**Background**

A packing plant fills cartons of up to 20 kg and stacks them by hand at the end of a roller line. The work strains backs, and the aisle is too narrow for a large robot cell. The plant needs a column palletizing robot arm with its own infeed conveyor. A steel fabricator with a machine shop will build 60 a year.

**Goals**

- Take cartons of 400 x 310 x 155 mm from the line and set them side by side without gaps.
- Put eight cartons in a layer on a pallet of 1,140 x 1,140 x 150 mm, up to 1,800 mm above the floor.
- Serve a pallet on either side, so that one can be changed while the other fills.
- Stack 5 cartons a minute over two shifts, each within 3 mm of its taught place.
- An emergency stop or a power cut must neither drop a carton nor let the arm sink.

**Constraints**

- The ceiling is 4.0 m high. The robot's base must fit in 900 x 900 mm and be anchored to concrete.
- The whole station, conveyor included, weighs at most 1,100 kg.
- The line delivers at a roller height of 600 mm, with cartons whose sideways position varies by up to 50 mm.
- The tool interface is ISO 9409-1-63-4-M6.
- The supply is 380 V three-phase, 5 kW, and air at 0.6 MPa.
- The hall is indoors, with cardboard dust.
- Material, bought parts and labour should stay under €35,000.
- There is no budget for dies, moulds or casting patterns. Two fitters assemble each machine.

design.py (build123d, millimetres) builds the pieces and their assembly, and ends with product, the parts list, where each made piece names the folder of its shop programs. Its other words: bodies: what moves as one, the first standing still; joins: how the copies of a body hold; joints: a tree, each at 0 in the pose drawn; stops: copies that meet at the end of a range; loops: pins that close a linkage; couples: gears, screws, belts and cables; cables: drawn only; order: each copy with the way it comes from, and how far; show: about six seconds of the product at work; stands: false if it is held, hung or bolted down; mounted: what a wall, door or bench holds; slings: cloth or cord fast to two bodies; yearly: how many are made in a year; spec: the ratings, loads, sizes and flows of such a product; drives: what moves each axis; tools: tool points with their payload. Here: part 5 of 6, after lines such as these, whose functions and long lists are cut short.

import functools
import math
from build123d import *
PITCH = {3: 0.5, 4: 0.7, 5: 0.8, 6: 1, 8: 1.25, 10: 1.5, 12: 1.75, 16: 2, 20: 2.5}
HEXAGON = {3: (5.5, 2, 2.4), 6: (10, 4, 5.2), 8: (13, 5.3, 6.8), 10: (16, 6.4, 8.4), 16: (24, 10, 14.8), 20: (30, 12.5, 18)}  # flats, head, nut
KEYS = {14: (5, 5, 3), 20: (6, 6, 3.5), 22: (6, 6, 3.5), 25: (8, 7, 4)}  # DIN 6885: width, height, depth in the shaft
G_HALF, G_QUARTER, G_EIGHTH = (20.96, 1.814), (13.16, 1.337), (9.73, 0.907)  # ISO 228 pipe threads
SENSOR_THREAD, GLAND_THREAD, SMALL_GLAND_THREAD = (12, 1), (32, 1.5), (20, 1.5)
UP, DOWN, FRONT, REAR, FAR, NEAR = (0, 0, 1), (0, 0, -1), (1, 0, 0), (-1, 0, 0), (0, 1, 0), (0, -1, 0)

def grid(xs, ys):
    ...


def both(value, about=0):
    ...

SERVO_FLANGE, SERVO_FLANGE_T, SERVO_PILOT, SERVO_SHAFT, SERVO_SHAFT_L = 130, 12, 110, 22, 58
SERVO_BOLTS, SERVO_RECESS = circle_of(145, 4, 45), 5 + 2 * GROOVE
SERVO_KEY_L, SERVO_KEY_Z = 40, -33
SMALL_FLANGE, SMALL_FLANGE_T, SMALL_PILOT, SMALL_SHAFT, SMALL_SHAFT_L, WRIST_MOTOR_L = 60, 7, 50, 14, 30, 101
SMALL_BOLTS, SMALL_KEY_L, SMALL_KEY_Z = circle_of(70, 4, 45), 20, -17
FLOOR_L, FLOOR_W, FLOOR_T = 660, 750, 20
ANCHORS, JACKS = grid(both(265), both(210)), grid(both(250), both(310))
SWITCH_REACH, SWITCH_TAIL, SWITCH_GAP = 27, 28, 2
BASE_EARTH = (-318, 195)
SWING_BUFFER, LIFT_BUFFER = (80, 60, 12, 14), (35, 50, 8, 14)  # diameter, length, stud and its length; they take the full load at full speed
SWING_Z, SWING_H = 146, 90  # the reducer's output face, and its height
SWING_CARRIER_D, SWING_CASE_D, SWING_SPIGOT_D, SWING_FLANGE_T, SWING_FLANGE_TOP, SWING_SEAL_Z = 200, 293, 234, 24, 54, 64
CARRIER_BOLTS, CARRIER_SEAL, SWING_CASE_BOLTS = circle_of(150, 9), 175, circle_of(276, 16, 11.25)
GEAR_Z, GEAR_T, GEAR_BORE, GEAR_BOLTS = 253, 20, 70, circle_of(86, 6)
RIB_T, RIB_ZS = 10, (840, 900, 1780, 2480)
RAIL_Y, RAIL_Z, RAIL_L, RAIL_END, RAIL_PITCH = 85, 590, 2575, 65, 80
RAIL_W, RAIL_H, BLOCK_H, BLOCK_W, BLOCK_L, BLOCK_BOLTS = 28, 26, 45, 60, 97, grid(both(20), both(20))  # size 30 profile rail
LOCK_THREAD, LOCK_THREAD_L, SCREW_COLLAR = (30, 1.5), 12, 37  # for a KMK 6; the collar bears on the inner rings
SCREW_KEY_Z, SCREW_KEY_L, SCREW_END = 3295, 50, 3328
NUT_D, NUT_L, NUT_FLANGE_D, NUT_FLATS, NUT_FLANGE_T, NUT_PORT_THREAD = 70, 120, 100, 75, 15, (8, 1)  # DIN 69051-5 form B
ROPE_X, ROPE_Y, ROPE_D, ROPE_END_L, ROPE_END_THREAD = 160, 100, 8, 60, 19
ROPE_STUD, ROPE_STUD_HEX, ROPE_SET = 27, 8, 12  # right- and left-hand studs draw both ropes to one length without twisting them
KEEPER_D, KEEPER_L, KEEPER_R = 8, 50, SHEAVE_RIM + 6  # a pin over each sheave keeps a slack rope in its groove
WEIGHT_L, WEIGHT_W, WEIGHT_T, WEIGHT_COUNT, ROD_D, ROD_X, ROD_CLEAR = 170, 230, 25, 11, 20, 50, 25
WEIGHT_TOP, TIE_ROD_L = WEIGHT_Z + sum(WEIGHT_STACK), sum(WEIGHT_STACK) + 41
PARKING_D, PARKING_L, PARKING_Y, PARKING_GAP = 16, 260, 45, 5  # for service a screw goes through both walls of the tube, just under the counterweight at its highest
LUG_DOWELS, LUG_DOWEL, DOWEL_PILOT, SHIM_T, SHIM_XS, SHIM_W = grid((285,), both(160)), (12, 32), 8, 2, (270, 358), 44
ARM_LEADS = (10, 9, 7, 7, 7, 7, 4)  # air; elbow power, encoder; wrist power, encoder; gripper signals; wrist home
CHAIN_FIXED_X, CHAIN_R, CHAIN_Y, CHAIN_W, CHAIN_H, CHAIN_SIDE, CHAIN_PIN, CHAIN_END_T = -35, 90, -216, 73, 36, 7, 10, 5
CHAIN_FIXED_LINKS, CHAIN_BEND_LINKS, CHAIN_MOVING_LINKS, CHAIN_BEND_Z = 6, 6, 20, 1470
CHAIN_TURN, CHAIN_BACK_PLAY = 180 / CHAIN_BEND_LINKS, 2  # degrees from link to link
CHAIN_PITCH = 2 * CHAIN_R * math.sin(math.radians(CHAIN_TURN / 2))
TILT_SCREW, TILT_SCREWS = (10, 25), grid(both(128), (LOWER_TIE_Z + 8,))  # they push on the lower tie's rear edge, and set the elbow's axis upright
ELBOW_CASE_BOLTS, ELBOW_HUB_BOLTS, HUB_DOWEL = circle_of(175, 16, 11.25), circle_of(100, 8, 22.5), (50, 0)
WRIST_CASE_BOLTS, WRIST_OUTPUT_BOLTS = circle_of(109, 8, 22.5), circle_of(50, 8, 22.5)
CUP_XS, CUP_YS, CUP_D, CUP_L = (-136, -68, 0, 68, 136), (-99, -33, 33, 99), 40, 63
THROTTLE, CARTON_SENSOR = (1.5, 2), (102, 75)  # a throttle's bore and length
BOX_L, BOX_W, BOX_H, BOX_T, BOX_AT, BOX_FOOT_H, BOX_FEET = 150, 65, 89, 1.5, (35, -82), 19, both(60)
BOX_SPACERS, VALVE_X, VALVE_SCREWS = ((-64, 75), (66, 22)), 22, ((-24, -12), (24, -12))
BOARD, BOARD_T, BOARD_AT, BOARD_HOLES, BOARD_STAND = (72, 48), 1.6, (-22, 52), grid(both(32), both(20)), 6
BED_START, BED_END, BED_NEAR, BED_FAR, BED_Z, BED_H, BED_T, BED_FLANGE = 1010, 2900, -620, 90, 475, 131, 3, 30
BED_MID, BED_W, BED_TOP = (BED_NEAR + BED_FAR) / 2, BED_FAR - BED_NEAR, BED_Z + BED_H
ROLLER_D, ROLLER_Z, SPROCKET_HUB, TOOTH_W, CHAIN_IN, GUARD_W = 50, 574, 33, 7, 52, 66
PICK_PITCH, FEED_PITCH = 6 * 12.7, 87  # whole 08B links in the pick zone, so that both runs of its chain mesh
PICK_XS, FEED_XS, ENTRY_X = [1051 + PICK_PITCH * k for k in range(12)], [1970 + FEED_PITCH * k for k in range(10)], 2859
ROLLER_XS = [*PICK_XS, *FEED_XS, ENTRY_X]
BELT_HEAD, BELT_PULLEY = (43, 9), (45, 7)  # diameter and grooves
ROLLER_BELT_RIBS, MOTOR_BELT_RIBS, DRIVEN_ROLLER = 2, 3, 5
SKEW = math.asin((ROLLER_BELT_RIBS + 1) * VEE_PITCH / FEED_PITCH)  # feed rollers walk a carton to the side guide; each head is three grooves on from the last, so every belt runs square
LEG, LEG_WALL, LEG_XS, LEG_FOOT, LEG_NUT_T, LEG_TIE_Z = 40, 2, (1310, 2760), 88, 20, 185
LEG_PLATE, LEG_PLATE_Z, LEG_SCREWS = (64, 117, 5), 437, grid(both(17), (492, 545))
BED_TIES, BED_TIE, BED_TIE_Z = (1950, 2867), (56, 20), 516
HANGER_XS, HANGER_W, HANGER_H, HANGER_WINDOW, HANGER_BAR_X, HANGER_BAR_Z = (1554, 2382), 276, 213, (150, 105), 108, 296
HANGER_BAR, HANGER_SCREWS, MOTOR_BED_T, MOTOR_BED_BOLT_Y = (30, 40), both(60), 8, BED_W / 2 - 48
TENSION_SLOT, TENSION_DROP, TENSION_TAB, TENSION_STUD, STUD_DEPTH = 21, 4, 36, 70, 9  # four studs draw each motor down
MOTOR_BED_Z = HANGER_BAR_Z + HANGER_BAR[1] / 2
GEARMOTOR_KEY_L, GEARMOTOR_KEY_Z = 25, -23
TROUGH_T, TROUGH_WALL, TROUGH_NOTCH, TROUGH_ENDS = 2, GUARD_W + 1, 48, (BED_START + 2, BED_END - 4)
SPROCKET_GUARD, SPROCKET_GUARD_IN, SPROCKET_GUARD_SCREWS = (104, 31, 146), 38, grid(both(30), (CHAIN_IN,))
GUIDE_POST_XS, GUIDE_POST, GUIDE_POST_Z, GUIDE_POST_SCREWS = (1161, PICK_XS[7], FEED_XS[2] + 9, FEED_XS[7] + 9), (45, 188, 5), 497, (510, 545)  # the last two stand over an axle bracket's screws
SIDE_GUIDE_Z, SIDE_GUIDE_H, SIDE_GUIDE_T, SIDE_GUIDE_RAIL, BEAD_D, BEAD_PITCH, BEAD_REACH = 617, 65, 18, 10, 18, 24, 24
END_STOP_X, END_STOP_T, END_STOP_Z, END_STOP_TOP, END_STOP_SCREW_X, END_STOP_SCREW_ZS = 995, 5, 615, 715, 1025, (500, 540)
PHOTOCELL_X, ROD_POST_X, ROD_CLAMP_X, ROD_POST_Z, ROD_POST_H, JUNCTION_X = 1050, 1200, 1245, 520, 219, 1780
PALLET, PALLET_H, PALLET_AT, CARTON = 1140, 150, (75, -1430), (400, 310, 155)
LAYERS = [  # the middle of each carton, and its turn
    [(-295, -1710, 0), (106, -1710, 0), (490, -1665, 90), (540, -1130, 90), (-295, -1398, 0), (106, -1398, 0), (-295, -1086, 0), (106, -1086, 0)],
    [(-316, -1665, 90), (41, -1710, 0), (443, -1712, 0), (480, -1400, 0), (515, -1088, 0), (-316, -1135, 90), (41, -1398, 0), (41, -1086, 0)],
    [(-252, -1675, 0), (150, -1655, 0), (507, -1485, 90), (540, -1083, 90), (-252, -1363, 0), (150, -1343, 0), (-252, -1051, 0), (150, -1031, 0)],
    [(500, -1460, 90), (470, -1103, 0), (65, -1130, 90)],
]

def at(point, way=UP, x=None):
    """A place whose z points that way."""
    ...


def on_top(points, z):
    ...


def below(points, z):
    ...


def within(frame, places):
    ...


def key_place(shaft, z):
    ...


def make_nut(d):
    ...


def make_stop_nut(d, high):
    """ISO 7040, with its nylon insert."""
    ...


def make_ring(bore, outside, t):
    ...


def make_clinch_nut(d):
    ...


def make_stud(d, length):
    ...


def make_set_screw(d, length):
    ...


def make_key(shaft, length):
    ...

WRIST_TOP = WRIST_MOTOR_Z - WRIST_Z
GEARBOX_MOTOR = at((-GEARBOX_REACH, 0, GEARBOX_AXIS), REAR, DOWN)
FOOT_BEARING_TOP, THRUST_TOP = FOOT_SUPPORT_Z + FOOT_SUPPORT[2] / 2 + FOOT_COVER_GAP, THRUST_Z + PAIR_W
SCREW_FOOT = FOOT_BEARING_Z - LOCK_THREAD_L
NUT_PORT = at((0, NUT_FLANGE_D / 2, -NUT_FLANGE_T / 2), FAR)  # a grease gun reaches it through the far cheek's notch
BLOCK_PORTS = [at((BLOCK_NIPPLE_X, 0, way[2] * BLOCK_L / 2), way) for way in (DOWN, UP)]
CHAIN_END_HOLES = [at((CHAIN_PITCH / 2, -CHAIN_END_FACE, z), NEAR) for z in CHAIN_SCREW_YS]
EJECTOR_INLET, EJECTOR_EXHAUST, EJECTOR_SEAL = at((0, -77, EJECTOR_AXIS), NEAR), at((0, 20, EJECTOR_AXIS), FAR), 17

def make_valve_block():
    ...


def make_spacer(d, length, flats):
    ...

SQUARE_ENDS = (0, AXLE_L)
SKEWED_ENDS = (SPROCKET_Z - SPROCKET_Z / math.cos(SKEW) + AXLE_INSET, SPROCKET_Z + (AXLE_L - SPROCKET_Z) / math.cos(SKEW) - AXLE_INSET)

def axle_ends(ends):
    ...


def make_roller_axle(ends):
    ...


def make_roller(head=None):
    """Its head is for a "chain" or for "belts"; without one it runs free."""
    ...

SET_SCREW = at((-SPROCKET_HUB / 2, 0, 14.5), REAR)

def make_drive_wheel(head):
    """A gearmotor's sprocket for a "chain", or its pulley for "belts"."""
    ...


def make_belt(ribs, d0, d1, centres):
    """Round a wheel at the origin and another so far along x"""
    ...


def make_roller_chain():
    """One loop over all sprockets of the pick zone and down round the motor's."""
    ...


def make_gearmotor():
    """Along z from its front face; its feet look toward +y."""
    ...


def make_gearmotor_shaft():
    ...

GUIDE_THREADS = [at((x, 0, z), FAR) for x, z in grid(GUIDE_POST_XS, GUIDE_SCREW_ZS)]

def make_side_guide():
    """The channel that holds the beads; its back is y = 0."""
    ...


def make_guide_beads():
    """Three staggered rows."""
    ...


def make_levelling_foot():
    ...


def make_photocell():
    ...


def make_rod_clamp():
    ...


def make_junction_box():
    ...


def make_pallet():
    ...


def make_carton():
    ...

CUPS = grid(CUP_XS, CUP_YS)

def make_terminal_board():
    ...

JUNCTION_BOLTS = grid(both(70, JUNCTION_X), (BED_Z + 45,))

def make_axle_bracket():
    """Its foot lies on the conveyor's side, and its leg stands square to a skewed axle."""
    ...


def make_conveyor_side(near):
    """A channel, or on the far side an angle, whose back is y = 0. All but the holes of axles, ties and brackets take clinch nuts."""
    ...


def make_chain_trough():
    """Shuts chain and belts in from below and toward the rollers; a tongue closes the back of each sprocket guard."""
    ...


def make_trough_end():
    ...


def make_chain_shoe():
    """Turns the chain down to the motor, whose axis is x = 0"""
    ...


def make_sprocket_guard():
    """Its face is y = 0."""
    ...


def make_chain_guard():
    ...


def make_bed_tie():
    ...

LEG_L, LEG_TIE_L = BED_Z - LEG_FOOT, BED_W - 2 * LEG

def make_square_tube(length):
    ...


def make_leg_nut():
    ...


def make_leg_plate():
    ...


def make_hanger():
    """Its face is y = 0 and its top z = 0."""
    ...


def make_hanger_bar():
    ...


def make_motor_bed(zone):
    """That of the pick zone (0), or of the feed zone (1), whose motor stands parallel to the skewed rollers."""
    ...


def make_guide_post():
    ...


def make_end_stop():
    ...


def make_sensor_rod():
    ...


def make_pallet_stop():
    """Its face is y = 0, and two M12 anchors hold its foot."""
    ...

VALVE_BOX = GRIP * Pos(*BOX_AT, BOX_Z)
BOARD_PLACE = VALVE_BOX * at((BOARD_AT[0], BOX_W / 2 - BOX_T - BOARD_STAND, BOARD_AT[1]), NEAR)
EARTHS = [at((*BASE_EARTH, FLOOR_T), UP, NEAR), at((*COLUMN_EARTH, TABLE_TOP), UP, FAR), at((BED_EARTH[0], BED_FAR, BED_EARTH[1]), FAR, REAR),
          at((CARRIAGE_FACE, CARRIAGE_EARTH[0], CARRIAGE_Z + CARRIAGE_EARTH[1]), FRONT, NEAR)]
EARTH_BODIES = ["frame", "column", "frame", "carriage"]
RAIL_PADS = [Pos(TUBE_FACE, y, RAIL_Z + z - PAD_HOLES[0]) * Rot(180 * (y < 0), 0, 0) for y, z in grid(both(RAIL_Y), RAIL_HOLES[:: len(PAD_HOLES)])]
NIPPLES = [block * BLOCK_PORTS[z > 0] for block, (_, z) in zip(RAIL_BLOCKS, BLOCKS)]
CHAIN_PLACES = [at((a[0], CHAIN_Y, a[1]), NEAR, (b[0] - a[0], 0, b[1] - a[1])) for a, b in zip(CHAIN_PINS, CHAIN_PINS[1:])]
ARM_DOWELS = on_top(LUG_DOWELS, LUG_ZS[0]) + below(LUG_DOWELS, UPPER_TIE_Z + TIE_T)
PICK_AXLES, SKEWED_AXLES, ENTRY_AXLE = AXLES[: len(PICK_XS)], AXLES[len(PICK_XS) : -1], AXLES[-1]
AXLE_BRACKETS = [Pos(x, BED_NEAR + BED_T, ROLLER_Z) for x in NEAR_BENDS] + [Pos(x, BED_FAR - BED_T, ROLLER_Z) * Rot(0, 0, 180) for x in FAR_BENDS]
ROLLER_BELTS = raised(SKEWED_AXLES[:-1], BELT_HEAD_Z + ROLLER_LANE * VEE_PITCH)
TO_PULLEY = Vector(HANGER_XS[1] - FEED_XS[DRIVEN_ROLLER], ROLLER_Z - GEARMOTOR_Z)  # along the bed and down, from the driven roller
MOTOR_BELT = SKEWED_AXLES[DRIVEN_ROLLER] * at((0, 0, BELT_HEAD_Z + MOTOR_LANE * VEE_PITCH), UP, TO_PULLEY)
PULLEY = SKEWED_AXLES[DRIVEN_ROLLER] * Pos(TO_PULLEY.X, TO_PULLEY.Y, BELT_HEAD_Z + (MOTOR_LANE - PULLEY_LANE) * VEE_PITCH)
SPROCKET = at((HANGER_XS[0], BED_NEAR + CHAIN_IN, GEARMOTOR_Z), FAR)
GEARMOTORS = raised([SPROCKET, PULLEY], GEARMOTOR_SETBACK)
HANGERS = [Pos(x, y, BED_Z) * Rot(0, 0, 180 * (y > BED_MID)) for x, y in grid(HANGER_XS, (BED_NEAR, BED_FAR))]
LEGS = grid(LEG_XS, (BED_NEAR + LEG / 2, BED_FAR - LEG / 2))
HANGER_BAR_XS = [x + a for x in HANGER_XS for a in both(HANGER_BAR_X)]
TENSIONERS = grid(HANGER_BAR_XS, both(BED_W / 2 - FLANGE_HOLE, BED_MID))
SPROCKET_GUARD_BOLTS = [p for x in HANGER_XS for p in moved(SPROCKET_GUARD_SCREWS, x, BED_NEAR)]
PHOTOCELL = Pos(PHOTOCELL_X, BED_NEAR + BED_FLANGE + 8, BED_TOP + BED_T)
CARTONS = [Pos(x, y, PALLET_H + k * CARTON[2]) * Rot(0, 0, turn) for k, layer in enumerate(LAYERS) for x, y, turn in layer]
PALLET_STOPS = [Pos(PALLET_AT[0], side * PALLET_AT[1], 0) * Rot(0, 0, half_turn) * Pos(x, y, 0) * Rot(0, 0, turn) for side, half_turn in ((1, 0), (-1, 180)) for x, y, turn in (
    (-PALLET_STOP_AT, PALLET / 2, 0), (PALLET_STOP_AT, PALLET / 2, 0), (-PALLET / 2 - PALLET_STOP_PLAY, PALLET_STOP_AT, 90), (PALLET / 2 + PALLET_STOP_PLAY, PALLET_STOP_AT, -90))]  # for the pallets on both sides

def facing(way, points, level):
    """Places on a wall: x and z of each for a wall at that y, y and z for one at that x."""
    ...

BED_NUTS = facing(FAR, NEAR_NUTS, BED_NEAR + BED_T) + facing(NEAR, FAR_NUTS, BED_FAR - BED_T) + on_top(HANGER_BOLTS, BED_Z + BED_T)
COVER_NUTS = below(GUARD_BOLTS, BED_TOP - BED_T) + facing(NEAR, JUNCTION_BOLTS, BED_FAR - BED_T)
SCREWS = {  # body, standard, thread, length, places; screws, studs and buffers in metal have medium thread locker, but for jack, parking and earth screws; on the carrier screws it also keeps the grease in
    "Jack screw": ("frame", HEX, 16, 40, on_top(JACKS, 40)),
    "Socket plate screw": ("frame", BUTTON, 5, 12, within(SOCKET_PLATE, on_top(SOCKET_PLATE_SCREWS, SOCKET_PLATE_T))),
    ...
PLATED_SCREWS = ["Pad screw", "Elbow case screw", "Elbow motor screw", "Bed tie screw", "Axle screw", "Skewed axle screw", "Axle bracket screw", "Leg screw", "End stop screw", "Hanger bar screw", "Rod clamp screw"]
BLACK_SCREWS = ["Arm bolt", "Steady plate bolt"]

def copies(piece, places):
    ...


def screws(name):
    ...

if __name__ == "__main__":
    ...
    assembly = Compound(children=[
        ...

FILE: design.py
        VALVE_BOX * Pos(VALVE_X, 0, BOX_T) * make_valve_block(),  # Valve block-1
        *copies(make_spacer(4, BOX_W - 2 * BOX_T, 7), within(VALVE_BOX, facing(FAR, BOX_SPACERS, BOX_T - BOX_W / 2))),  # Box spacer
        BOARD_PLACE * make_terminal_board(),  # Terminal board-1
        *copies(make_ring(3.2, 6, BOARD_STAND), within(BOARD_PLACE, below(BOARD_HOLES, 0))),  # Board spacer
        *copies(make_nut(3), within(BOARD_PLACE, on_top(BOARD_HOLES, BOARD_T))),  # Board nut

        Pos(0, BED_NEAR, BED_Z) * make_conveyor_side(True),  # Near conveyor side-1
        Pos(0, BED_FAR, BED_Z) * make_conveyor_side(False),  # Far conveyor side-1
        *copies(make_clinch_nut(6), BED_NUTS),  # Bed nut
        *copies(make_clinch_nut(5), COVER_NUTS),  # Cover nut
        Pos(0, BED_NEAR, BED_Z) * make_chain_trough(),  # Chain trough-1
        *copies(make_trough_end(), [at((x, BED_NEAR, BED_Z), FRONT) for x in TROUGH_ENDS]),  # Trough end
        *copies(make_chain_shoe(), [at((HANGER_XS[0], BED_NEAR + CHAIN_IN, BED_Z + TROUGH_T), way, along) for way, along in ((FAR, REAR), (NEAR, FRONT))]),  # Chain shoe
        *copies(make_bed_tie(), facing(FAR, grid(BED_TIES, (BED_TIE_Z,)), BED_NEAR + BED_T)),  # Bed tie
        *copies(make_roller_axle(SQUARE_ENDS), PICK_AXLES),  # Roller axle
        *copies(make_roller("chain"), PICK_AXLES),  # Roller
        *copies(make_roller_axle(SKEWED_ENDS), SKEWED_AXLES),  # Skewed axle
        *copies(make_roller("belts"), SKEWED_AXLES),  # Skewed roller
        ENTRY_AXLE * make_roller_axle(SQUARE_ENDS),  # Entry axle-1
        ENTRY_AXLE * make_roller(),  # Entry roller-1
        *copies(make_axle_bracket(), AXLE_BRACKETS),  # Axle bracket
        *copies(make_square_tube(LEG_L), on_top(LEGS, LEG_FOOT)),  # Leg
        *copies(make_square_tube(LEG_TIE_L), facing(FAR, grid(LEG_XS, (LEG_TIE_Z,)), BED_NEAR + LEG)),  # Leg tie
        *copies(make_leg_nut(), on_top(LEGS, LEG_FOOT - LEG_NUT_T)),  # Leg end
        *copies(make_leg_plate(), [at((x, y, LEG_PLATE_Z), NEAR) for x, y in grid(LEG_XS, (BED_NEAR, BED_FAR + LEG_PLATE[2]))]),  # Leg plate
        *copies(make_levelling_foot(), on_top(LEGS, 0)),  # Levelling foot
        *copies(make_nut(16), below(LEGS, LEG_FOOT - LEG_NUT_T)),  # Foot nut
        *copies(make_hanger(), HANGERS),  # Hanger
        *copies(make_hanger_bar(), facing(NEAR, grid(HANGER_BAR_XS, (HANGER_BAR_Z,)), BED_FAR - BED_T)),  # Hanger bar
        Pos(HANGER_XS[0], BED_MID, MOTOR_BED_Z) * make_motor_bed(0),  # Motor bed-1
        Pos(HANGER_XS[1], BED_MID, MOTOR_BED_Z) * make_motor_bed(1),  # Feed motor bed-1
        *copies(make_stud(6, TENSION_STUD), on_top(TENSIONERS, HANGER_BAR_Z - HANGER_BAR[1] / 2 + STUD_DEPTH)),  # Tension stud
        *copies(make_stop_nut(6, 7), below(TENSIONERS, BED_Z - HANGER_H)),  # Tension nut
        *copies(make_sprocket_guard(), on_top(grid(HANGER_XS, (BED_NEAR + SPROCKET_GUARD_IN,)), MOTOR_BED_Z + MOTOR_BED_T)),  # Sprocket guard
        *copies(make_clinch_nut(5), on_top(SPROCKET_GUARD_BOLTS, MOTOR_BED_Z + MOTOR_BED_T + TROUGH_T)),  # Sprocket guard nut
        *copies(make_gearmotor(), GEARMOTORS),  # Gearmotor
        *copies(make_gearmotor_shaft(), GEARMOTORS),  # Gearmotor shaft
        *copies(make_key(20, GEARMOTOR_KEY_L), [motor * key_place(20, GEARMOTOR_KEY_Z) for motor in GEARMOTORS]),  # Sprocket key
        SPROCKET * make_drive_wheel("chain"),  # Drive sprocket-1
        PULLEY * make_drive_wheel("belts"),  # Drive pulley-1
        *copies(make_set_screw(5, 6), [wheel * SET_SCREW * Pos(0, 0, -0.5) for wheel in (SPROCKET, PULLEY)]),  # Sprocket set screw
        at(SPROCKET.position, NEAR) * make_roller_chain(),  # Pick zone chain-1
        MOTOR_BELT * make_belt(MOTOR_BELT_RIBS, BELT_HEAD[0], BELT_PULLEY[0], TO_PULLEY.length),  # Motor belt-1
        *copies(make_belt(ROLLER_BELT_RIBS, BELT_HEAD[0], BELT_HEAD[0], FEED_PITCH * math.cos(SKEW)), ROLLER_BELTS),  # Roller belt
        Pos(0, BED_NEAR, BED_TOP) * make_chain_guard(),  # Chain guard-1
        *copies(make_guide_post(), facing(NEAR, grid(GUIDE_POST_XS, (GUIDE_POST_Z,)), BED_FAR + GUIDE_POST[2])),  # Guide post
        Pos(0, BED_FAR, SIDE_GUIDE_Z) * make_side_guide(),  # Side guide-1
        Pos(0, BED_FAR, SIDE_GUIDE_Z) * make_guide_beads(),  # Guide beads-1
        Pos(END_STOP_X, BED_MID, BED_Z) * make_end_stop(),  # End stop-1
        PHOTOCELL * make_photocell(),  # Photocell-1
        at((ROD_CLAMP_X, BED_NEAR, ROD_POST_Z), NEAR) * make_rod_clamp(),  # Rod clamp-1
        Pos(ROD_POST_X, BED_NEAR - 14, ROD_POST_Z) * make_sensor_rod(),  # Sensor rod-1
        at((JUNCTION_X, BED_FAR, JUNCTION_BOLTS[0][1]), FAR) * make_junction_box(),  # Junction box-1
        *copies(make_pallet_stop(), PALLET_STOPS),  # Pallet stop
        Pos(*PALLET_AT, 0) * make_pallet(),  # Pallet-1
        *copies(make_carton(), CARTONS),  # Carton

        *screws("Jack screw"),  # Jack screw
        *screws("Socket plate screw"),  # Socket plate screw
        *screws("Power socket screw"),  # Power socket screw
        *screws("Carrier screw"),  # Carrier screw
        *screws("Centre gear screw"),  # Centre gear screw
        *screws("Turntable screw"),  # Turntable screw
        *screws("Earth screw"),  # Earth screw
        *screws("Pinion screw"),  # Pinion screw
        *screws("Swing motor screw"),  # Swing motor screw
        *screws("Lid screw"),  # Lid screw
        *screws("Foot bolt"),  # Foot bolt
        *screws("Rail screw"),  # Rail screw
        *screws("Rod foot screw"),  # Rod foot screw
        *screws("Bridge screw"),  # Bridge screw
        *screws("Parking screw"),  # Parking screw
        *screws("Screw head screw"),  # Screw head screw
        *screws("Foot support screw"),  # Foot support screw
        *screws("Gearbox screw"),  # Gearbox screw
        *screws("Lift motor screw"),  # Lift motor screw
        *screws("Sheave screw"),  # Sheave screw
        *screws("Foot bearing screw"),  # Foot bearing screw
        *screws("Retainer screw"),  # Retainer screw
        *screws("Side panel screw"),  # Side panel screw
        *screws("Rear panel screw"),  # Rear panel screw
        *screws("Chain guide screw"),  # Chain guide screw
        *screws("Fixed end screw"),  # Fixed end screw
        *screws("Hood screw"),  # Hood screw
        *screws("Sensor arm screw"),  # Sensor arm screw
        *screws("Foot frame screw"),  # Foot frame screw
        *screws("Carriage frame screw"),  # Carriage frame screw
        *screws("Cam screw"),  # Cam screw
        *screws("Ball nut screw"),  # Ball nut screw
        *screws("Nut housing screw"),  # Nut housing screw
        *screws("Carriage screw"),  # Carriage screw
        *screws("Cheek screw"),  # Cheek screw
        *screws("Moving end screw"),  # Moving end screw
        *screws("Coupler screw"),  # Coupler screw
        *screws("Arm bolt"),  # Arm bolt
        *screws("Lower arm bolt"),  # Lower arm bolt
        *screws("Pad screw"),  # Pad screw
        *screws("Elbow case screw"),  # Elbow case screw
        *screws("Elbow motor screw"),  # Elbow motor screw
        *screws("Steady plate bolt"),  # Steady plate bolt
        *screws("Hub screw"),  # Hub screw
        *screws("Hub cover screw"),  # Hub cover screw
        *screws("Forearm cover screw"),  # Forearm cover screw
        *screws("Wrist case screw"),  # Wrist case screw
        *screws("Wrist motor screw"),  # Wrist motor screw
        *screws("Wrist flange screw"),  # Wrist flange screw
        *screws("Tube flange screw"),  # Tube flange screw
        *screws("Tool screw"),  # Tool screw
        *screws("Gripper lid screw"),  # Gripper lid screw
        *screws("Ejector screw"),  # Ejector screw
        *screws("Valve box screw"),  # Valve box screw
        *screws("Valve screw"),  # Valve screw
        *screws("Spacer screw"),  # Spacer screw
        *screws("Valve cover screw"),  # Valve cover screw
        *screws("Board screw"),  # Board screw
        *screws("Bed tie screw"),  # Bed tie screw
        *screws("Axle screw"),  # Axle screw
        *screws("Skewed axle screw"),  # Skewed axle screw
        *screws("Axle bracket screw"),  # Axle bracket screw
        *screws("Leg screw"),  # Leg screw
        *screws("Hanger screw"),  # Hanger screw
        *screws("Hanger bar screw"),  # Hanger bar screw
        *screws("Motor bed screw"),  # Motor bed screw
        *screws("Gearmotor screw"),  # Gearmotor screw
        *screws("Guard screw"),  # Guard screw
        *screws("Shoe screw"),  # Shoe screw
        *screws("Sprocket guard screw"),  # Sprocket guard screw
        *screws("Guide post screw"),  # Guide post screw
        *screws("Side guide screw"),  # Side guide screw
        *screws("End stop screw"),  # End stop screw
        *screws("Photocell screw"),  # Photocell screw
        *screws("Rod clamp screw"),  # Rod clamp screw
        *screws("Junction box screw"),  # Junction box screw
    ])


# ================= Pieces
STEEL, STRONG, STAINLESS, ALLOY, GEAR_STEEL, BAR = "mild steel S235", "structural steel S355", "stainless steel 304", "aluminium 6061-T6", "alloy steel 42CrMo4", "steel C45"
GREY, DARK, ORANGE, BLACK, WHITE = "#8f9298 paint", "#403f42 paint", "#f29a2e paint", "#1c1c1e paint", "#e4e4e6 paint"
BED_GREY, BLACKENED, BRIGHT, ANODISED = "#78787d paint", "blackened steel", "stainless steel", "aluminium"
MADE = {  # body, copies, material, finish; a list of bodies gives each copy its own
    "Floor plate": ("frame", 1, STEEL, DARK),
    "Pedestal tube": ("frame", 1, STRONG, DARK),
    "Pedestal flange": ("frame", 1, STRONG, DARK),
    "Pedestal cone": ("frame", 1, STEEL, DARK),
    "Stop block": ("frame", 1, STRONG, DARK),
    "Inlet box": ("frame", 1, STEEL, DARK),
    "Inlet frame": ("frame", 1, STEEL, DARK),
    "Socket plate": ("frame", 1, STEEL, DARK),
    "Cable tube": ("frame", 1, BAR, BLACKENED),
    "Gear housing": ("column", 1, STRONG, BLACKENED),
    "Centre gear": ("swing gear", 1, GEAR_STEEL, "steel"),
    "Pinion": ("swing rotor", 1, GEAR_STEEL, "steel"),
    "End washer": (["swing rotor", *["column"] * 4], 5, STEEL, BLACKENED),
    "Turntable": ("column", 1, STEEL, BLACKENED),
    "Swing dog": ("column", 1, STRONG, BLACKENED),
    "Skirt lid": ("column", 2, STEEL, BED_GREY),
    "Skirt half": ("column", 2, STEEL, BED_GREY),
    "Foot plate": ("column", 1, STEEL, GREY),
    "Foot side": ("column", 2, STEEL, GREY),
    "Foot front": ("column", 1, STEEL, GREY),
    "Mid plate": ("column", 1, STEEL, GREY),
    "Buffer shelf": ("column", 1, STEEL, GREY),
    "Column tube": ("column", 1, STRONG, GREY),
    "Rail pad": ("column", len(RAIL_PADS), STEEL, GREY),
    "Foot pad": ("column", 1, STEEL, GREY),
    "Head pad": ("column", 1, STEEL, GREY),
    "Column rib": ("column", len(RIB_ZS), STEEL, GREY),
    "Head plate": ("column", 1, STEEL, GREY),
    "Sheave post": ("column", 2, STEEL, GREY),
    "Hood post": ("column", 4, STEEL, GREY),
    "Switch tab": ("column", 2, STEEL, GREY),
    "Switch cam": ("carriage", 2, STEEL, BLACKENED),
    "Thrust spacer": ("column", 1, BAR, BLACKENED),
    "Sheave retainer": (["near sheave", "far sheave"], 2, STEEL, BLACKENED),
    "Nut housing": ("carriage", 1, ALLOY, ANODISED),
    "Screw head": ("column", 1, ALLOY, ANODISED),
    "Foot support": ("column", 1, ALLOY, ANODISED),
    "Sheave pin": ("column", 2, BAR, BLACKENED),
    "Sheave": (["near sheave", "far sheave"], 2, BAR, BLACKENED),
    "Weight plate": ("counterweight", WEIGHT_COUNT, STEEL, BLACKENED),
    "Weight shoe": ("counterweight", 2, "acetal (POM)", "black plastic"),
    "Guide rod": ("column", 2, "hardened shaft steel", "steel"),
    "Rod bridge": ("column", 1, STEEL, BLACKENED),
    "Near panel": ("column", 1, STEEL, GREY),
    "Far panel": ("column", 1, STEEL, GREY),
    "Rear panel": ("column", 1, STEEL, GREY),
    "Service door": ("column", 1, STEEL, GREY),
    "Near hood side": ("column", 1, STEEL, ORANGE),

    "Far hood side": ("column", 1, STEEL, ORANGE),
    "Hood roof": ("column", 1, STEEL, ORANGE),
    "Sensor arm": ("column", 1, STEEL, GREY),
    "Head cap": ("column", 1, STEEL, BLACK),
    "Bellows frame": (["column", "carriage", "carriage", "column"], 4, STEEL, BLACK),
    "Chain guide": ("column", 1, STEEL, BLACK),
    "Riser": ("carriage", 4, ALLOY, ANODISED),
    "Carriage plate": ("carriage", 1, STEEL, ORANGE),
    "Lower lug": ("carriage", 1, STEEL, ORANGE),
    "Upper lug": ("carriage", 1, STEEL, ORANGE),
    "Cheek": ("carriage", 2, STEEL, ORANGE),
    "Chain bracket": ("carriage", 1, STEEL, ORANGE),
    "Arm side": ("carriage", 2, STEEL, ORANGE),
    "Lower tie": ("carriage", 1, STEEL, ORANGE),
    "Upper tie": ("carriage", 1, STEEL, ORANGE),
    "Arm shim": ("carriage", 4, STAINLESS, BRIGHT),
    "Wedge": ("carriage", 1, STEEL, ORANGE),
    "Elbow seat": ("carriage", 1, STEEL, ORANGE),
    "Elbow band": ("carriage", 1, STEEL, ORANGE),
    "Arm deck": ("carriage", 1, STEEL, ORANGE),
    "Elbow deck": ("carriage", 1, STEEL, ORANGE),
    "Motor adapter": ("carriage", 1, ALLOY, "black anodised aluminium"),
    "Steady plate": ("carriage", 1, STEEL, ORANGE),
    "Steady pin": ("carriage", 1, BAR, BLACKENED),
    "Elbow hub": ("forearm", 1, STRONG, ORANGE),
    "Hub cover": ("forearm", 1, BAR, BLACKENED),
    "Bottom strip": ("forearm", 1, STEEL, ORANGE),
    "Top strip": ("forearm", 1, STEEL, ORANGE),
    "Bulkhead": ("forearm", 1, STEEL, ORANGE),
    "Forearm cover": ("forearm", 2, STEEL, ORANGE),
    "Near forearm side": ("forearm", 1, STEEL, ORANGE),
    "Far forearm side": ("forearm", 1, STEEL, ORANGE),
    "Root band": ("forearm", 1, STEEL, ORANGE),
    "Tip band": ("forearm", 1, STEEL, ORANGE),
    "Wrist hub": ("forearm", 1, STRONG, ORANGE),
    "Wrist flange": ("gripper", 1, STAINLESS, BRIGHT),
    "Tube flange": ("gripper", 1, STAINLESS, BRIGHT),
    "Drop tube": ("gripper", 1, STAINLESS, BRIGHT),
    "Tool flange": ("gripper", 1, STAINLESS, BRIGHT),
    "Hose bracket": ("gripper", 1, STAINLESS, BRIGHT),
    "Centring ring": ("gripper", 1, ALLOY, ANODISED),
    "Gripper body": ("gripper", 1, ALLOY, ANODISED),
    "Gasket": ("gripper", 1, "foam", "black rubber"),
    "Gripper lid": ("gripper", 1, ALLOY, ANODISED),
    "Box foot": ("gripper", 2, "acetal (POM)", "black plastic"),
    "Valve tray": ("gripper", 1, "aluminium 5052-H32", WHITE),
    "Valve cover": ("gripper", 1, "aluminium 5052-H32", WHITE),
    "Terminal board": ("gripper", 1, "FR4", "green plastic"),
    "Near conveyor side": ("frame", 1, STEEL, BED_GREY),
    "Far conveyor side": ("frame", 1, STEEL, BED_GREY),
    "Chain trough": ("frame", 1, STEEL, BED_GREY),
    "Trough end": ("frame", 2, STEEL, BED_GREY),
    "Chain shoe": ("frame", 2, "acetal (POM)", "black plastic"),
    "Axle bracket": ("frame", len(AXLE_BRACKETS), STEEL, BLACKENED),
    "Sprocket guard": ("frame", 2, STEEL, BLACK),
    "Bed tie": ("frame", 2, ALLOY, ANODISED),
    "Leg": ("frame", 4, STEEL, BED_GREY),
    "Leg tie": ("frame", 2, STEEL, BED_GREY),
    "Leg end": ("frame", 4, STEEL, BED_GREY),
    "Leg plate": ("frame", 4, STEEL, BED_GREY),
    "Hanger": ("frame", 4, STEEL, ORANGE),
    "Hanger bar": ("frame", 4, ALLOY, ANODISED),
    "Motor bed": ("frame", 1, STEEL, ORANGE),
    "Feed motor bed": ("frame", 1, STEEL, ORANGE),
    "Chain guard": ("frame", 1, STEEL, ORANGE),
    "Guide post": ("frame", 4, STAINLESS, BRIGHT),
    "End stop": ("frame", 1, STAINLESS, BRIGHT),
    "Sensor rod": ("frame", 1, STAINLESS, BRIGHT),
    "Pallet stop": ("frame", len(PALLET_STOPS), STEEL, ORANGE),
    "Foot bearing cover": ("column", 1, STEEL, BLACKENED),
}


def xyz(point):
    return [round(v, 3) + 0.0 for v in (point.position if isinstance(point, Location) else point)]


def heading(place, way=UP):
    return [round(v, 6) + 0.0 for v in (place * Pos(*way)).position - place.position]


def threads(places, size, depth, male=False):
    """Threads that run down from these places; size is a coarse thread's diameter, or diameter and pitch."""
    d, pitch = size if isinstance(size, tuple) else (size, PITCH[size])
    return [{"male": male, "d": d, "pitch": pitch, "from": xyz(p), "to": xyz(p * Pos(0, 0, -depth))} for p in places]


def stub(size, length, top=0):
    return threads([Pos(0, 0, top)], size, length, male=True)


def bought(body, count, name, finish=None, material=None, grams=None, **more):
    facts = {"bought": name, "finish": finish, "material": material, "grams": grams, **more}
    return body, count, {word: value for word, value in facts.items() if value}


SWING_REDUCER = "hollow cycloidal reducer RV-155C 33.62:1, with main bearings for 4000 Nm"
ELBOW_REDUCER = "cycloidal reducer RV-40E 121:1, with main bearings"
WRIST_REDUCER = "flange planetary reducer size 90, 50:1, with tapered roller bearings"
LIFT_GEARBOX = "right-angle bevel gearbox size 90, 3:1, hollow shaft"
BALL_SCREW, RAIL = "ball screw 40 x 40 with flanged nut, ends machined", f"profile rail guide size 30, {RAIL_L} long, two blocks"
THRUST = "angular contact ball bearing 7206 B-2RS, matched in pairs with light preload, sealed on both sides and greased for life"
SWING_SERVO = "servo motor 1.5 kW 400 V 4.8 Nm 3000 rpm, 24 V spring brake 10 Nm, absolute encoder"
LIFT_SERVO = "servo motor 2 kW 400 V 6.4 Nm 3000 rpm, 24 V spring brake 10 Nm, absolute encoder"
ELBOW_SERVO = "servo motor 1 kW 400 V 3.2 Nm 3000 rpm, 24 V spring brake 10 Nm, absolute encoder"
WRIST_SERVO = "servo motor 0.4 kW 400 V 1.27 Nm 3000 rpm, absolute encoder"
GEARMOTOR, ROLLER = "geared motor 0.2 kW 380 V, 15:1", "conveyor roller 50 with sprocket 08B 11 teeth and ball bearings"
SKEWED_ROLLER, ENTRY_ROLLER = "conveyor roller 50 with ribbed belt head 43, 9 grooves PJ, and ball bearings", "free conveyor roller 50 with ball bearings"
CABLE_CHAIN, BEAD_GUIDE = "cable chain 25 x 57, R90, with end brackets and tie combs", "bead side guide, three rows, 65 high"
SWITCH, KEY = "inductive proximity switch M12, flush, 4 mm range, 24 V PNP", "parallel key DIN 6885 {} x {} x {}"
PLASTIC, RUBBER, ZINC, MOTOR_BLACK = "black plastic", "black rubber", "zinc steel", "#232326 paint"
ROLLER_BODIES, DRIVE_BODIES = [f"roller {k + 1}" for k in range(len(ROLLER_XS))], ["pick zone drive", "feed zone drive"]
SHEAVE_BODIES = MADE["Sheave"][0]
LINK_BODIES = [f"chain link {k + 1}" for k in range(len(CHAIN_PLACES) - 2)]
PICK_BODIES, SKEWED_BODIES = ROLLER_BODIES[: len(PICK_XS)], ROLLER_BODIES[len(PICK_XS) : -1]
SWITCH_THREAD = stub(SENSOR_THREAD, SWITCH_TAIL - 8)


def key_name(shaft, length):
    return KEY.format(*KEYS[shaft][:2], length)


BOUGHT = {
    "Swing buffer": bought("frame", 2, "cellular polyurethane buffer 80 x 60, M12 stud, 600 J at 35 kN", RUBBER, "rubber", 280, threads=stub(*SWING_BUFFER[2:])),
    "Lift buffer": bought("column", 6, "cellular polyurethane buffer 35 x 50, M8 stud, 85 J at 7 kN", RUBBER, "rubber", 50, threads=stub(*LIFT_BUFFER[2:])),
    "Swing home switch": bought("frame", 1, SWITCH + ", with M12 plug", "nickel", "brass", 30, threads=SWITCH_THREAD),
    "Limit switch": bought("column", 2, SWITCH + ", with 5 m of moulded torsion lead", "nickel", "brass", 30, threads=SWITCH_THREAD),
    "Wrist home switch": bought("forearm", 1, SWITCH + ", with M12 plug", "nickel", "brass", 30, threads=SWITCH_THREAD),
    "Power socket": bought("frame", 1, "industrial socket size 10B, 18 poles and earth, 500 V 16 A", ANODISED, "aluminium", 260),
    "Encoder socket": bought("frame", 1, "keyed circular panel socket M32, 26 poles, screened", "nickel", "brass", 110, threads=stub(GLAND_THREAD, 12)),
    "Signal socket": bought("frame", 1, "keyed circular panel socket M20, 12 poles, 24 V", "nickel", "brass", 45, threads=stub(SMALL_GLAND_THREAD, 12)),
    "Socket nut": bought("frame", 1, "lock nut M32 x 1.5", "nickel", "brass", 11, threads=threads([Pos(0, 0, 4)], GLAND_THREAD, 4)),
    "Small socket nut": bought("frame", 2, "lock nut M20 x 1.5", "nickel", "brass", 6, threads=threads([Pos(0, 0, 4)], SMALL_GLAND_THREAD, 4)),
    "Cable bush": bought("frame", 2, "flanged cable bush 48 x 54", PLASTIC, "PA6", 12),
    "Air inlet": bought("frame", 1, f"bulkhead push-in air fitting M20, for {ARM_LEADS[0]} mm tube", "nickel", "brass", 45, threads=stub(SMALL_GLAND_THREAD, 18)),
    "Jack nut": bought("frame", 4, "ISO4032 M16"),
    "Swing reducer carrier": bought("frame", 1, SWING_REDUCER, "steel", "steel", 17000),
    "Swing reducer case": bought("column", 1, SWING_REDUCER, BLACKENED, "steel", 16500, threads=threads(on_top(SWING_CASE_BOLTS, SWING_FLANGE_TOP), 10, SWING_FLANGE_T)),
    "Swing reducer input": bought("swing gear", 1, SWING_REDUCER, "steel", "steel", 2300, threads=threads(on_top(GEAR_BOLTS, GEAR_Z - SWING_Z), 6, 12)),
    "Swing case seal": bought("column", 1, "ORING 229x3"),
    "Turntable seal": bought("column", 1, "ORING 253x3"),
    "Cable tube seal": bought("column", 1, "radial shaft seal 60 x 75 x 8 NBR", RUBBER, "rubber NBR", 18),
    "Carrier seal": bought("frame", 1, f"ORING {CARRIER_SEAL}x3"),
    "Motor seal": bought(["column", "carriage"], 2, "ORING 106x2"),
    "Grease plug": bought(["column", "column", "carriage", "carriage"], 4, "taper plug R1/8, DIN 906", BLACKENED, "steel", 4, threads=stub(G_EIGHTH, 8)),
    "Earth lug": bought(EARTH_BODIES, len(EARTHS), "earth ring terminal M6, 6 mm2", "nickel", "copper", 2),
    "Swing motor": bought("column", 1, SWING_SERVO, MOTOR_BLACK, "aluminium", 7000),
    "Swing rotor": bought("swing rotor", 1, SWING_SERVO, "steel", "steel", 2600, threads=threads(below([(0, 0)], -SERVO_SHAFT_L), 6, 18)),
    "Swing key": bought("swing rotor", 1, key_name(SERVO_SHAFT, SERVO_KEY_L), "steel", "steel", 11),
    "Power plug": bought(["column", "column", "carriage"], 3, "keyed angled servo power plug M23, 630 V 30 A", PLASTIC, "zinc", 120),
    "Encoder plug": bought(["column", "column", "carriage"], 3, "keyed angled encoder plug M17", PLASTIC, "zinc", 60),
    "Foot dowel": bought("column", 2, "ISO2338 10x40"),
    "Rail": bought("column", 2, RAIL, "steel", "steel", 11500),
    "Rail block": bought("carriage", 4, RAIL, "steel", "steel", 880, threads=threads(facing(FRONT, BLOCK_BOLTS, BLOCK_H), 8, 12) + threads(BLOCK_PORTS, 6, 8)),
    "Grease nipple": bought("carriage", len(NIPPLES), "grease nipple M6, 45 degrees, DIN 71412 B", ZINC, "steel", 5, threads=stub(6, 5)),
    "Ball screw": bought("ball screw", 1, BALL_SCREW, "steel", "steel", 24000, threads=threads([Pos(0, 0, THRUST_TOP + LOCK_THREAD_L - SCREW_FOOT), at((0, 0, 0), DOWN)], LOCK_THREAD, LOCK_THREAD_L, male=True)),
    "Ball nut": bought("carriage", 1, BALL_SCREW, "steel", "steel", 2700, threads=threads([NUT_PORT], NUT_PORT_THREAD, 10)),
    "Ball nut nipple": bought("carriage", 1, "grease nipple M8 x 1, straight, DIN 71412 A", ZINC, "steel", 4, threads=stub(NUT_PORT_THREAD, 5.5)),
    "Foot bearing inner ring": bought("ball screw", 2, THRUST, "steel", "steel", 80),
    "Foot bearing outer ring": bought("column", 2, THRUST, "steel", "steel", 120),
    "Thrust bearing inner ring": bought("ball screw", 2, THRUST, "steel", "steel", 80),
    "Thrust bearing outer ring": bought("column", 2, THRUST, "steel", "steel", 120),
    "Lock nut": bought("ball screw", 2, "lock nut KMK 6, M30 x 1.5, with locking insert", "steel", "steel", 50, threads=threads([Pos(0, 0, 9)], LOCK_THREAD, 9)),
    "Thrust shim": bought("column", 1, "shim rings DIN 988 50 x 62, 0.1 to 1 thick", "steel", "steel", 8),
    "Ball screw key": bought("ball screw", 1, key_name(25, SCREW_KEY_L), "steel", "steel", 21),
    "Lift gearbox case": bought("column", 1, LIFT_GEARBOX, MOTOR_BLACK, "aluminium", 4200, threads=threads(within(GEARBOX_MOTOR, on_top(SERVO_BOLTS, 0)), 8, 18)),
    "Lift gearbox output": bought("ball screw", 1, LIFT_GEARBOX, "steel", "steel", 1600),
    "Lift gearbox input": bought("lift rotor", 1, LIFT_GEARBOX, "steel", "steel", 600),
    "Lift motor": bought("column", 1, LIFT_SERVO, MOTOR_BLACK, "aluminium", 8000),
    "Lift rotor": bought("lift rotor", 1, LIFT_SERVO, "steel", "steel", 3600),
    "Lift key": bought("lift rotor", 1, key_name(SERVO_SHAFT, SERVO_KEY_L), "steel", "steel", 11),
    "Sheave bearing inner ring": bought("column", 2, "BEARING 6205"),
    "Sheave bearing outer ring": bought(SHEAVE_BODIES, 2, "BEARING 6205"),
    "Rope keeper": bought("column", 2, f"ISO2338 {KEEPER_D}x{KEEPER_L}"),
    "Tie rod": bought("counterweight", 2, f"ROD M10x{TIE_ROD_L}"),
    "Tie rod nut": bought("counterweight", 2, "ISO7040 M10"),
    "Weight nut": bought("counterweight", 2, "ISO4032 M10"),
    "Rope socket": bought("counterweight", 2, "swaged terminal for 8 mm wire rope, M10 socket", ZINC, "steel", 70, threads=threads(below([(0, 0)], 0), 10, ROPE_END_THREAD)),
    "Rope stud": bought("carriage", 2, "adjusting stud M10 with hexagon, right- and left-hand", ZINC, "steel", 45, threads=stub(10, ROPE_STUD) + stub(10, ROPE_STUD, ROPE_STUD_HEX + ROPE_STUD)),
    "Rope nut": bought("carriage", 2, "ISO4032 M10"),
    "Left-hand nut": bought("carriage", 2, "hexagon nut M10, left-hand", ZINC, "steel", 11, threads=threads(below([(0, 0)], 0), 10, HEXAGON[10][2])),
    "Left-hand rope end": bought("carriage", 2, "swaged end for 8 mm wire rope, M10 left-hand inside thread", ZINC, "steel", 70, threads=threads(below([(0, 0)], 0), 10, ROPE_END_THREAD)),
    "Parking nut": bought("column", 1, f"ISO4032 M{PARKING_D}"),
    "Grommet": bought("column", 1, "open grommet for a 54 hole", RUBBER, "rubber", 6),
    "Lower bellows": bought("column", 1, "pleated way cover 320 x 78, 128 folds, 260 closed", "#2b2b2d plastic", "fabric", 2400),
    "Upper bellows": bought("carriage", 1, "pleated way cover 320 x 78, 96 folds", "#2b2b2d plastic", "fabric", 1500),
    "Chain anchor": bought("column", 1, CABLE_CHAIN, PLASTIC, "PA6-GF30", 45, threads=threads(CHAIN_END_HOLES, 5, CHAIN_END_T + 5)),
    "Chain link": bought(LINK_BODIES, len(LINK_BODIES), CABLE_CHAIN, PLASTIC, "PA6-GF30", 38),
    "Chain end": bought("carriage", 1, CABLE_CHAIN, PLASTIC, "PA6-GF30", 45, threads=threads(CHAIN_END_HOLES, 5, CHAIN_END_T + 5)),
    "Arm connector": bought("carriage", 1, "modular industrial connector size 10B with hood and strain relief: 400 V and screened signal modules, earth", ANODISED, "aluminium", 480),
    "Arm air fitting": bought("carriage", 2, "push-in fitting G1/4 with sealing ring, for 10 mm tube", "nickel", "brass", 22, threads=stub(G_QUARTER, 7)),
    "Arm dowel": bought("carriage", len(ARM_DOWELS), "ISO2338 {}x{}".format(*LUG_DOWEL)),
    "Tilt screw": bought("carriage", len(TILT_SCREWS), "ISO4026 M{}x{}".format(*TILT_SCREW)),
    "Arm washer": bought("carriage", 2, "ISO7089 M20"),
    "Lower arm washer": bought("carriage", 2, "ISO7089 M16"),
    "Bolt cap": bought("carriage", 2, "domed protective cap for an M16 socket head", PLASTIC, "HDPE", 15),
    "Elbow pad": bought("carriage", 2, "cellular polyurethane buffer block 110 x 90 x 28 on a steel plate, 250 J at 28 kN", RUBBER, "TPU", 380),
    "Conduit gland": bought(["carriage", "forearm", "forearm", "forearm", "gripper"], 5, "conduit fitting M32 with strain relief", PLASTIC, "PA6", 25, threads=stub(GLAND_THREAD, 9)),
    "Elbow reducer case": bought("carriage", 1, ELBOW_REDUCER, BLACKENED, "steel", 3700),
    "Elbow reducer output": bought("forearm", 1, ELBOW_REDUCER, "steel", "steel", 5200, threads=threads(below(ELBOW_HUB_BOLTS, 0), 10, 20)),
    "Elbow reducer input": bought("elbow rotor", 1, ELBOW_REDUCER, "steel", "steel", 450),
    "Elbow seal": bought("carriage", 1, "ORING 155x3"),
    "Elbow motor": bought("carriage", 1, ELBOW_SERVO, MOTOR_BLACK, "aluminium", 6000),
    "Elbow rotor": bought("elbow rotor", 1, ELBOW_SERVO, "steel", "steel", 2100),
    "Elbow key": bought("elbow rotor", 1, key_name(SERVO_SHAFT, SERVO_KEY_L), "steel", "steel", 11),
    "Steady bearing inner ring": bought("carriage", 1, "BEARING 6205"),
    "Steady bearing outer ring": bought("forearm", 1, "BEARING 6205"),
    "Wrist reducer case": bought("forearm", 1, WRIST_REDUCER, MOTOR_BLACK, "steel", 2500, threads=threads(on_top(SMALL_BOLTS, WRIST_TOP), 5, 13)),
    "Wrist reducer output": bought("gripper", 1, WRIST_REDUCER, "steel", "steel", 950, threads=threads(below(WRIST_OUTPUT_BOLTS, 0), 6, 14)),
    "Wrist reducer input": bought("wrist rotor", 1, WRIST_REDUCER, "steel", "steel", 220),
    "Wrist motor": bought("forearm", 1, WRIST_SERVO, MOTOR_BLACK, "aluminium", 950),
    "Wrist plug": bought("forearm", 1, "keyed hybrid servo plug, 400 V power and encoder, with conduit neck", PLASTIC, "PA6-GF30", 60),
    "Wrist rotor": bought("wrist rotor", 1, WRIST_SERVO, "steel", "steel", 350),
    "Wrist key": bought("wrist rotor", 1, key_name(SMALL_SHAFT, SMALL_KEY_L), "steel", "steel", 4),
    "Home pin": bought("gripper", 1, "ISO2338 8x30"),
    "Hub dowel": bought("forearm", 1, "ISO2338 8x24"),
    "Ejector seal": bought("gripper", 1, f"ORING {EJECTOR_SEAL}x2"),
    "Box grommet": bought("gripper", 3, "open grommet for a 26 hole", RUBBER, "rubber", 2),
    "Tool dowel": bought("gripper", 1, "ISO2338 6x12"),
    "Cup stem": bought("gripper", len(CUPS), f"suction cup fitting G1/4 with barb, captive sealing ring and a fixed throttle of {THROTTLE[0]}", "#3a3a3c plastic", "aluminium", 10, threads=stub(G_QUARTER, 8, 8)),
    "Suction cup": bought("gripper", len(CUPS), f"bellows suction cup {CUP_D}, 2.5 folds", "#8e1430 plastic", "silicone", 9),
    "Ejector": bought("gripper", 1, "multi-stage vacuum ejector with dust filter and non-return flap, 0.6 MPa, -85 kPa, 360 l/min", PLASTIC, "PA6-GF30", 280, threads=threads([EJECTOR_EXHAUST], G_HALF, 12)),
    "Silencer": bought("gripper", 1, "exhaust silencer G1/2, porous", "#c8566e plastic", "HDPE", 30, threads=stub(G_HALF, 11)),
    "Vacuum switch": bought("gripper", 1, "vacuum switch 24 V PNP, G1/8 with sealing ring", "#55555a plastic", "PBT-GF30", 45, threads=stub(G_EIGHTH, 7)),
    "Carton sensor": bought("gripper", 1, "diffuse photocell M12, background cut off at 50 mm, 24 V PNP, with moulded lead", PLASTIC, "brass", 30, threads=SWITCH_THREAD),
    "Blow-off fitting": bought("gripper", 1, "push-in fitting G1/8 with sealing ring, for 6 mm tube", "nickel", "brass", 12, threads=stub(G_EIGHTH, 7)),
    "Clinch nut": bought("gripper", 2, "CLINCH M5"),
    "Valve block": bought("gripper", 1, "two 2/2 solenoid valves 24 V 2 W on a manifold: to the ejector normally open, blow-off normally closed", ANODISED, "aluminium", 220, threads=threads(below(VALVE_SCREWS, 0), 4, 16)),
    "Box spacer": bought("gripper", 2, "hexagon spacer M4 x 62", "nickel", "brass", 16, threads=threads([Pos(0, 0, BOX_W - 2 * BOX_T)], 4, BOX_W - 2 * BOX_T)),
    "Board spacer": bought("gripper", 4, "round spacer 3.2 x 6 x 6", "white plastic", "PA6", 0.2),
    "Board nut": bought("gripper", 4, "ISO4032 M3"),
    "Bed nut": bought("frame", len(BED_NUTS), "CLINCH M6"),
    "Cover nut": bought("frame", len(COVER_NUTS), "CLINCH M5"),
    "Sprocket guard nut": bought("frame", len(SPROCKET_GUARD_BOLTS), "CLINCH M5"),
    "Tension stud": bought("frame", len(TENSIONERS), f"ROD M6x{TENSION_STUD}"),
    "Tension nut": bought("frame", len(TENSIONERS), "ISO7040 M6"),
    "Roller axle": bought("frame", len(PICK_AXLES), ROLLER, ZINC, "steel", 1000, threads=threads(axle_ends(SQUARE_ENDS), 8, 16)),
    "Roller": bought(PICK_BODIES, len(PICK_AXLES), ROLLER, BRIGHT, "steel", 1500),
    "Skewed axle": bought("frame", len(SKEWED_AXLES), SKEWED_ROLLER, ZINC, "steel", 1000, threads=threads(axle_ends(SKEWED_ENDS), 8, 16)),
    "Skewed roller": bought(SKEWED_BODIES, len(SKEWED_AXLES), SKEWED_ROLLER, BRIGHT, "steel", 1500),
    "Entry axle": bought("frame", 1, ENTRY_ROLLER, ZINC, "steel", 1000, threads=threads(axle_ends(SQUARE_ENDS), 8, 16)),
    "Entry roller": bought(ROLLER_BODIES[-1], 1, ENTRY_ROLLER, BRIGHT, "steel", 1400),
    "Side guide": bought("frame", 1, BEAD_GUIDE, "black anodised aluminium", "aluminium", 2900, threads=threads(GUIDE_THREADS, 5, 10)),
    "Guide beads": bought("frame", 1, BEAD_GUIDE, "white plastic", "acetal (POM)", 1200),
    "Levelling foot": bought("frame", 4, "levelling foot 90, M16 stem", PLASTIC, "steel", 320, threads=stub(16, 86, 130)),
    "Foot nut": bought("frame", 4, "ISO4032 M16"),
    "Gearmotor": bought("frame", 2, GEARMOTOR, MOTOR_BLACK, "aluminium", 7200),
    "Gearmotor shaft": bought(DRIVE_BODIES, 2, GEARMOTOR, "steel", "steel", 700),
    "Sprocket key": bought(DRIVE_BODIES, 2, key_name(20, GEARMOTOR_KEY_L), "steel", "steel", 7),
    "Drive sprocket": bought(DRIVE_BODIES[0], 1, "sprocket 08B 11 teeth, bore 20 with keyway", BLACKENED, "steel", 150, threads=threads([SET_SCREW], 5, 6.5)),
    "Drive pulley": bought(DRIVE_BODIES[1], 1, "ribbed belt pulley PJ 45, bore 20 with keyway", BLACKENED, "steel", 220, threads=threads([SET_SCREW], 5, 6.5)),
    "Sprocket set screw": bought(DRIVE_BODIES, 2, "ISO4026 M5x6"),
    "Pick zone chain": bought("frame", 1, "roller chain 08B, 166 links", BLACKENED, "steel", 1450),
    "Motor belt": bought("frame", 1, f"ribbed belt {MOTOR_BELT_RIBS} PJ 483", RUBBER, "rubber", 13),
    "Roller belt": bought("frame", len(ROLLER_BELTS), f"elastic ribbed belt {ROLLER_BELT_RIBS} PJ 302", RUBBER, "rubber", 5),  # stretched by 2%
    "Photocell": bought("frame", 1, "distance photocell with a taught window, 24 V PNP", PLASTIC, "ABS", 15),
    "Rod clamp": bought("frame", 1, "split clamp block for 10 mm rod", ANODISED, "aluminium", 85),
    "Junction box": bought("frame", 1, "junction box 120 x 80 x 55 with terminals and a keyed socket", "#b9babd plastic", "ABS", 260),
    "Pallet": bought("frame", 1, "plastic pallet 1140 x 1140", "#c0242f plastic", "HDPE", 12000, prop=True),
    "Carton": bought("frame", len(CARTONS), "carton 400 x 310 x 155", "#e6e5e9 plastic", "card", 450, prop=True),  # empty; a full one weighs up to 20 kg
    **{name: bought(body, len(places), f"{standard} M{d}x{length}", ZINC if name in PLATED_SCREWS else BLACKENED if name in BLACK_SCREWS else None) for name, (body, standard, d, length, places) in SCREWS.items()},
}
ALL_PIECES = {**MADE, **BOUGHT}
PIECES = {name: {"folder": name.lower().replace(" ", "_"), "material": material, "finish": finish} for name, (_, _, material, finish) in MADE.items()}
PIECES["Floor plate"]["threads"] = threads(on_top(JACKS, FLOOR_T), 16, FLOOR_T) + threads(on_top([BASE_EARTH], FLOOR_T), 6, 11)
PIECES.update({name: facts for name, (_, _, facts) in BOUGHT.items()})


def each(*names):
    """The copies of these pieces; the name of a copy stands for itself."""
    return [copy for name in names for copy in ([f"{name}-{k + 1}" for k in range(ALL_PIECES[name][1])] if name in ALL_PIECES else [name])]


BODIES = {"frame": []}
for piece_name, (carriers, count, *_) in ALL_PIECES.items():
    for carrier, copy_name in zip([carriers] * count if isinstance(carriers, str) else carriers, each(piece_name)):
        BODIES.setdefault(carrier, []).append(copy_name)


# ================= Joins
def join(kind, first, *others):
    """Every copy of the first with every copy of the others."""
    return [[a, b, kind] for a in each(first) for b in each(*others)]


def pairs(kind, first, second):
    return [[a, b, kind] for a, b in zip(each(first), each(second))]


def nuts_of(side):
    """The clinch nuts of the near (0) or far (1) conveyor side, and their places."""
    return [(nut, place) for nut, place in zip(each("Bed nut", "Cover nut"), BED_NUTS + COVER_NUTS) if (place.position.Y > BED_MID) == side]


def lies_on(upper, lower):
    def spans(place):
        turned = abs(place.orientation.Z) > 45
        return [both(CARTON[k ^ turned] / 2, tuple(place.position)[k]) for k in (0, 1)]

    return abs(upper.position.Z - lower.position.Z - CARTON[2]) < 1 and all(min(a[1], b[1]) - max(a[0], b[0]) > 20 for a, b in zip(spans(upper), spans(lower)))


JOINS = [
    *join("weld", "Pedestal tube", "Floor plate", "Pedestal flange"), *join("weld", "Pedestal cone", "Floor plate"), *join("weld", "Stop block", "Floor plate", "Pedestal cone"),
    *join("weld", "Inlet box", "Floor plate", "Pedestal cone", "Inlet frame"), *join("weld", "Turntable", "Swing dog"),
    *pairs("weld", "Skirt lid", "Skirt half"),
    *join("weld", "Foot side", "Foot plate", "Foot front", "Mid plate", "Buffer shelf"), *join("weld", "Foot front", "Foot plate", "Mid plate"),
    *join("weld", "Column tube", "Mid plate", "Rail pad", "Foot pad", "Column rib", "Head plate"), *join("weld", "Head plate", "Head pad", "Sheave post", "Hood post"),
    *join("weld", "Buffer shelf", "Switch tab-1"), *join("weld", "Head plate", "Switch tab-2"),
    *join("weld", "Hood roof", "Near hood side", "Far hood side"), *join("weld", "Head cap", "Bellows frame-4"),
    *join("weld", "Carriage plate", "Lower lug", "Upper lug"), *join("weld", "Cheek-1", "Chain bracket"),
    *join("weld", "Arm side", "Lower tie", "Upper tie", "Elbow seat", "Elbow band", "Arm deck", "Elbow deck"),
    *join("weld", "Wedge", "Lower tie", "Elbow seat"), *join("weld", "Elbow band", "Elbow seat", "Elbow deck"),
    *[seam for strip in ("Bottom strip", "Top strip") for seam in join("weld", strip, "Elbow hub", "Wrist hub", "Bulkhead", "Near forearm side", "Far forearm side", "Root band", "Tip band")],
    *join("weld", "Drop tube", "Tube flange", "Tool flange", "Hose bracket"),
    *pairs("weld", "Leg", "Leg end"), *pairs("weld", "Leg", "Leg plate"), *[[leg, f"Leg tie-{k // 2 + 1}", "weld"] for k, leg in enumerate(each("Leg"))],
    *join("weld", "Near conveyor side", "Chain trough", "Trough end"), *join("weld", "Chain trough", "Trough end"),
    *[[sheet, nut, "press"] for side, sheet in enumerate(each("Near conveyor side", "Far conveyor side")) for nut, _ in nuts_of(side)],
    *[[f"Sprocket guard-{k // 2 + 1}", nut, "press"] for k, nut in enumerate(each("Sprocket guard nut"))],
    *join("glue", "Cable tube", "Pedestal flange"),  # retaining compound, which also keeps the grease in
    *join("press", "Turntable", "Cable tube seal", "Foot dowel"), *join("press", "Gripper lid", "Tool dowel"), *join("press", "Wrist flange", "Home pin"),
    *join("press", "Cable tube", "Cable bush"), *join("press", "Elbow hub", "Hub dowel"), *pairs("press", "Sheave post", "Rope keeper"),
    *[[("Lower lug-1", "Upper lug-1")[k // 2], dowel, "press"] for k, dowel in enumerate(each("Arm dowel"))],
    *join("press", "Ball screw", "Foot bearing inner ring", "Thrust bearing inner ring", "Ball screw key"),
    *pairs("press", "Sheave", "Sheave bearing outer ring"),
    *join("press", "Steady pin", "Steady plate", "Steady bearing inner ring"),
    *pairs("press", "Bolt cap", "Lower arm bolt"), *pairs("snap", "Suction cup", "Cup stem"), *join("press", "Valve tray", "Clinch nut"),
    *join("clamp", "Rod clamp", "Sensor rod"),
    *[[f"{plug} plug-{k + 1}", f"{motor} motor-1", "press"] for plug in ("Power", "Encoder") for k, motor in enumerate(("Swing", "Lift", "Elbow"))],  # pushed on, then held by their coupling nuts
    *join("press", "Wrist plug", "Wrist motor"),  # pushed on, then held by its latch
    *join("glue", "Lower bellows", "Bellows frame-1", "Bellows frame-2"), *join("glue", "Upper bellows", "Bellows frame-3", "Bellows frame-4"),  # by hook-and-loop tape, which peels off for greasing
    *[[carton, "Pallet-1", "rests"] for carton in each("Carton")[: len(LAYERS[0])]],
    *[[a, b, "rests"] for a, upper in zip(each("Carton"), CARTONS) for b, lower in zip(each("Carton"), CARTONS) if lies_on(upper, lower)],
]


# ================= Joints and drives
def hinge(name, on, place, moves=None, **more):
    return {"name": name, "type": "hinge", "on": on, "moves": moves or name, "at": xyz(place), "axis": heading(place), **more}


def chain_bends(lift):
    """The angle at each pin of the cable chain; its bend rolls on by half the carriage's travel."""
    start = CHAIN_FIXED_LINKS - lift / 2 / CHAIN_PITCH
    return [CHAIN_TURN * max(0, min(k + 0.5, start + CHAIN_BEND_LINKS) - max(k - 0.5, start)) for k in range(len(LINK_BODIES))]


def belted(follower, driver):
    """One skewed roller turns its neighbour."""
    a, b = SKEWED_BODIES[follower], SKEWED_BODIES[driver]
    return {"follows": a, "drive": b, "between": BODIES[a] + BODIES[b], "belt": each("Roller belt")[min(follower, driver)]}
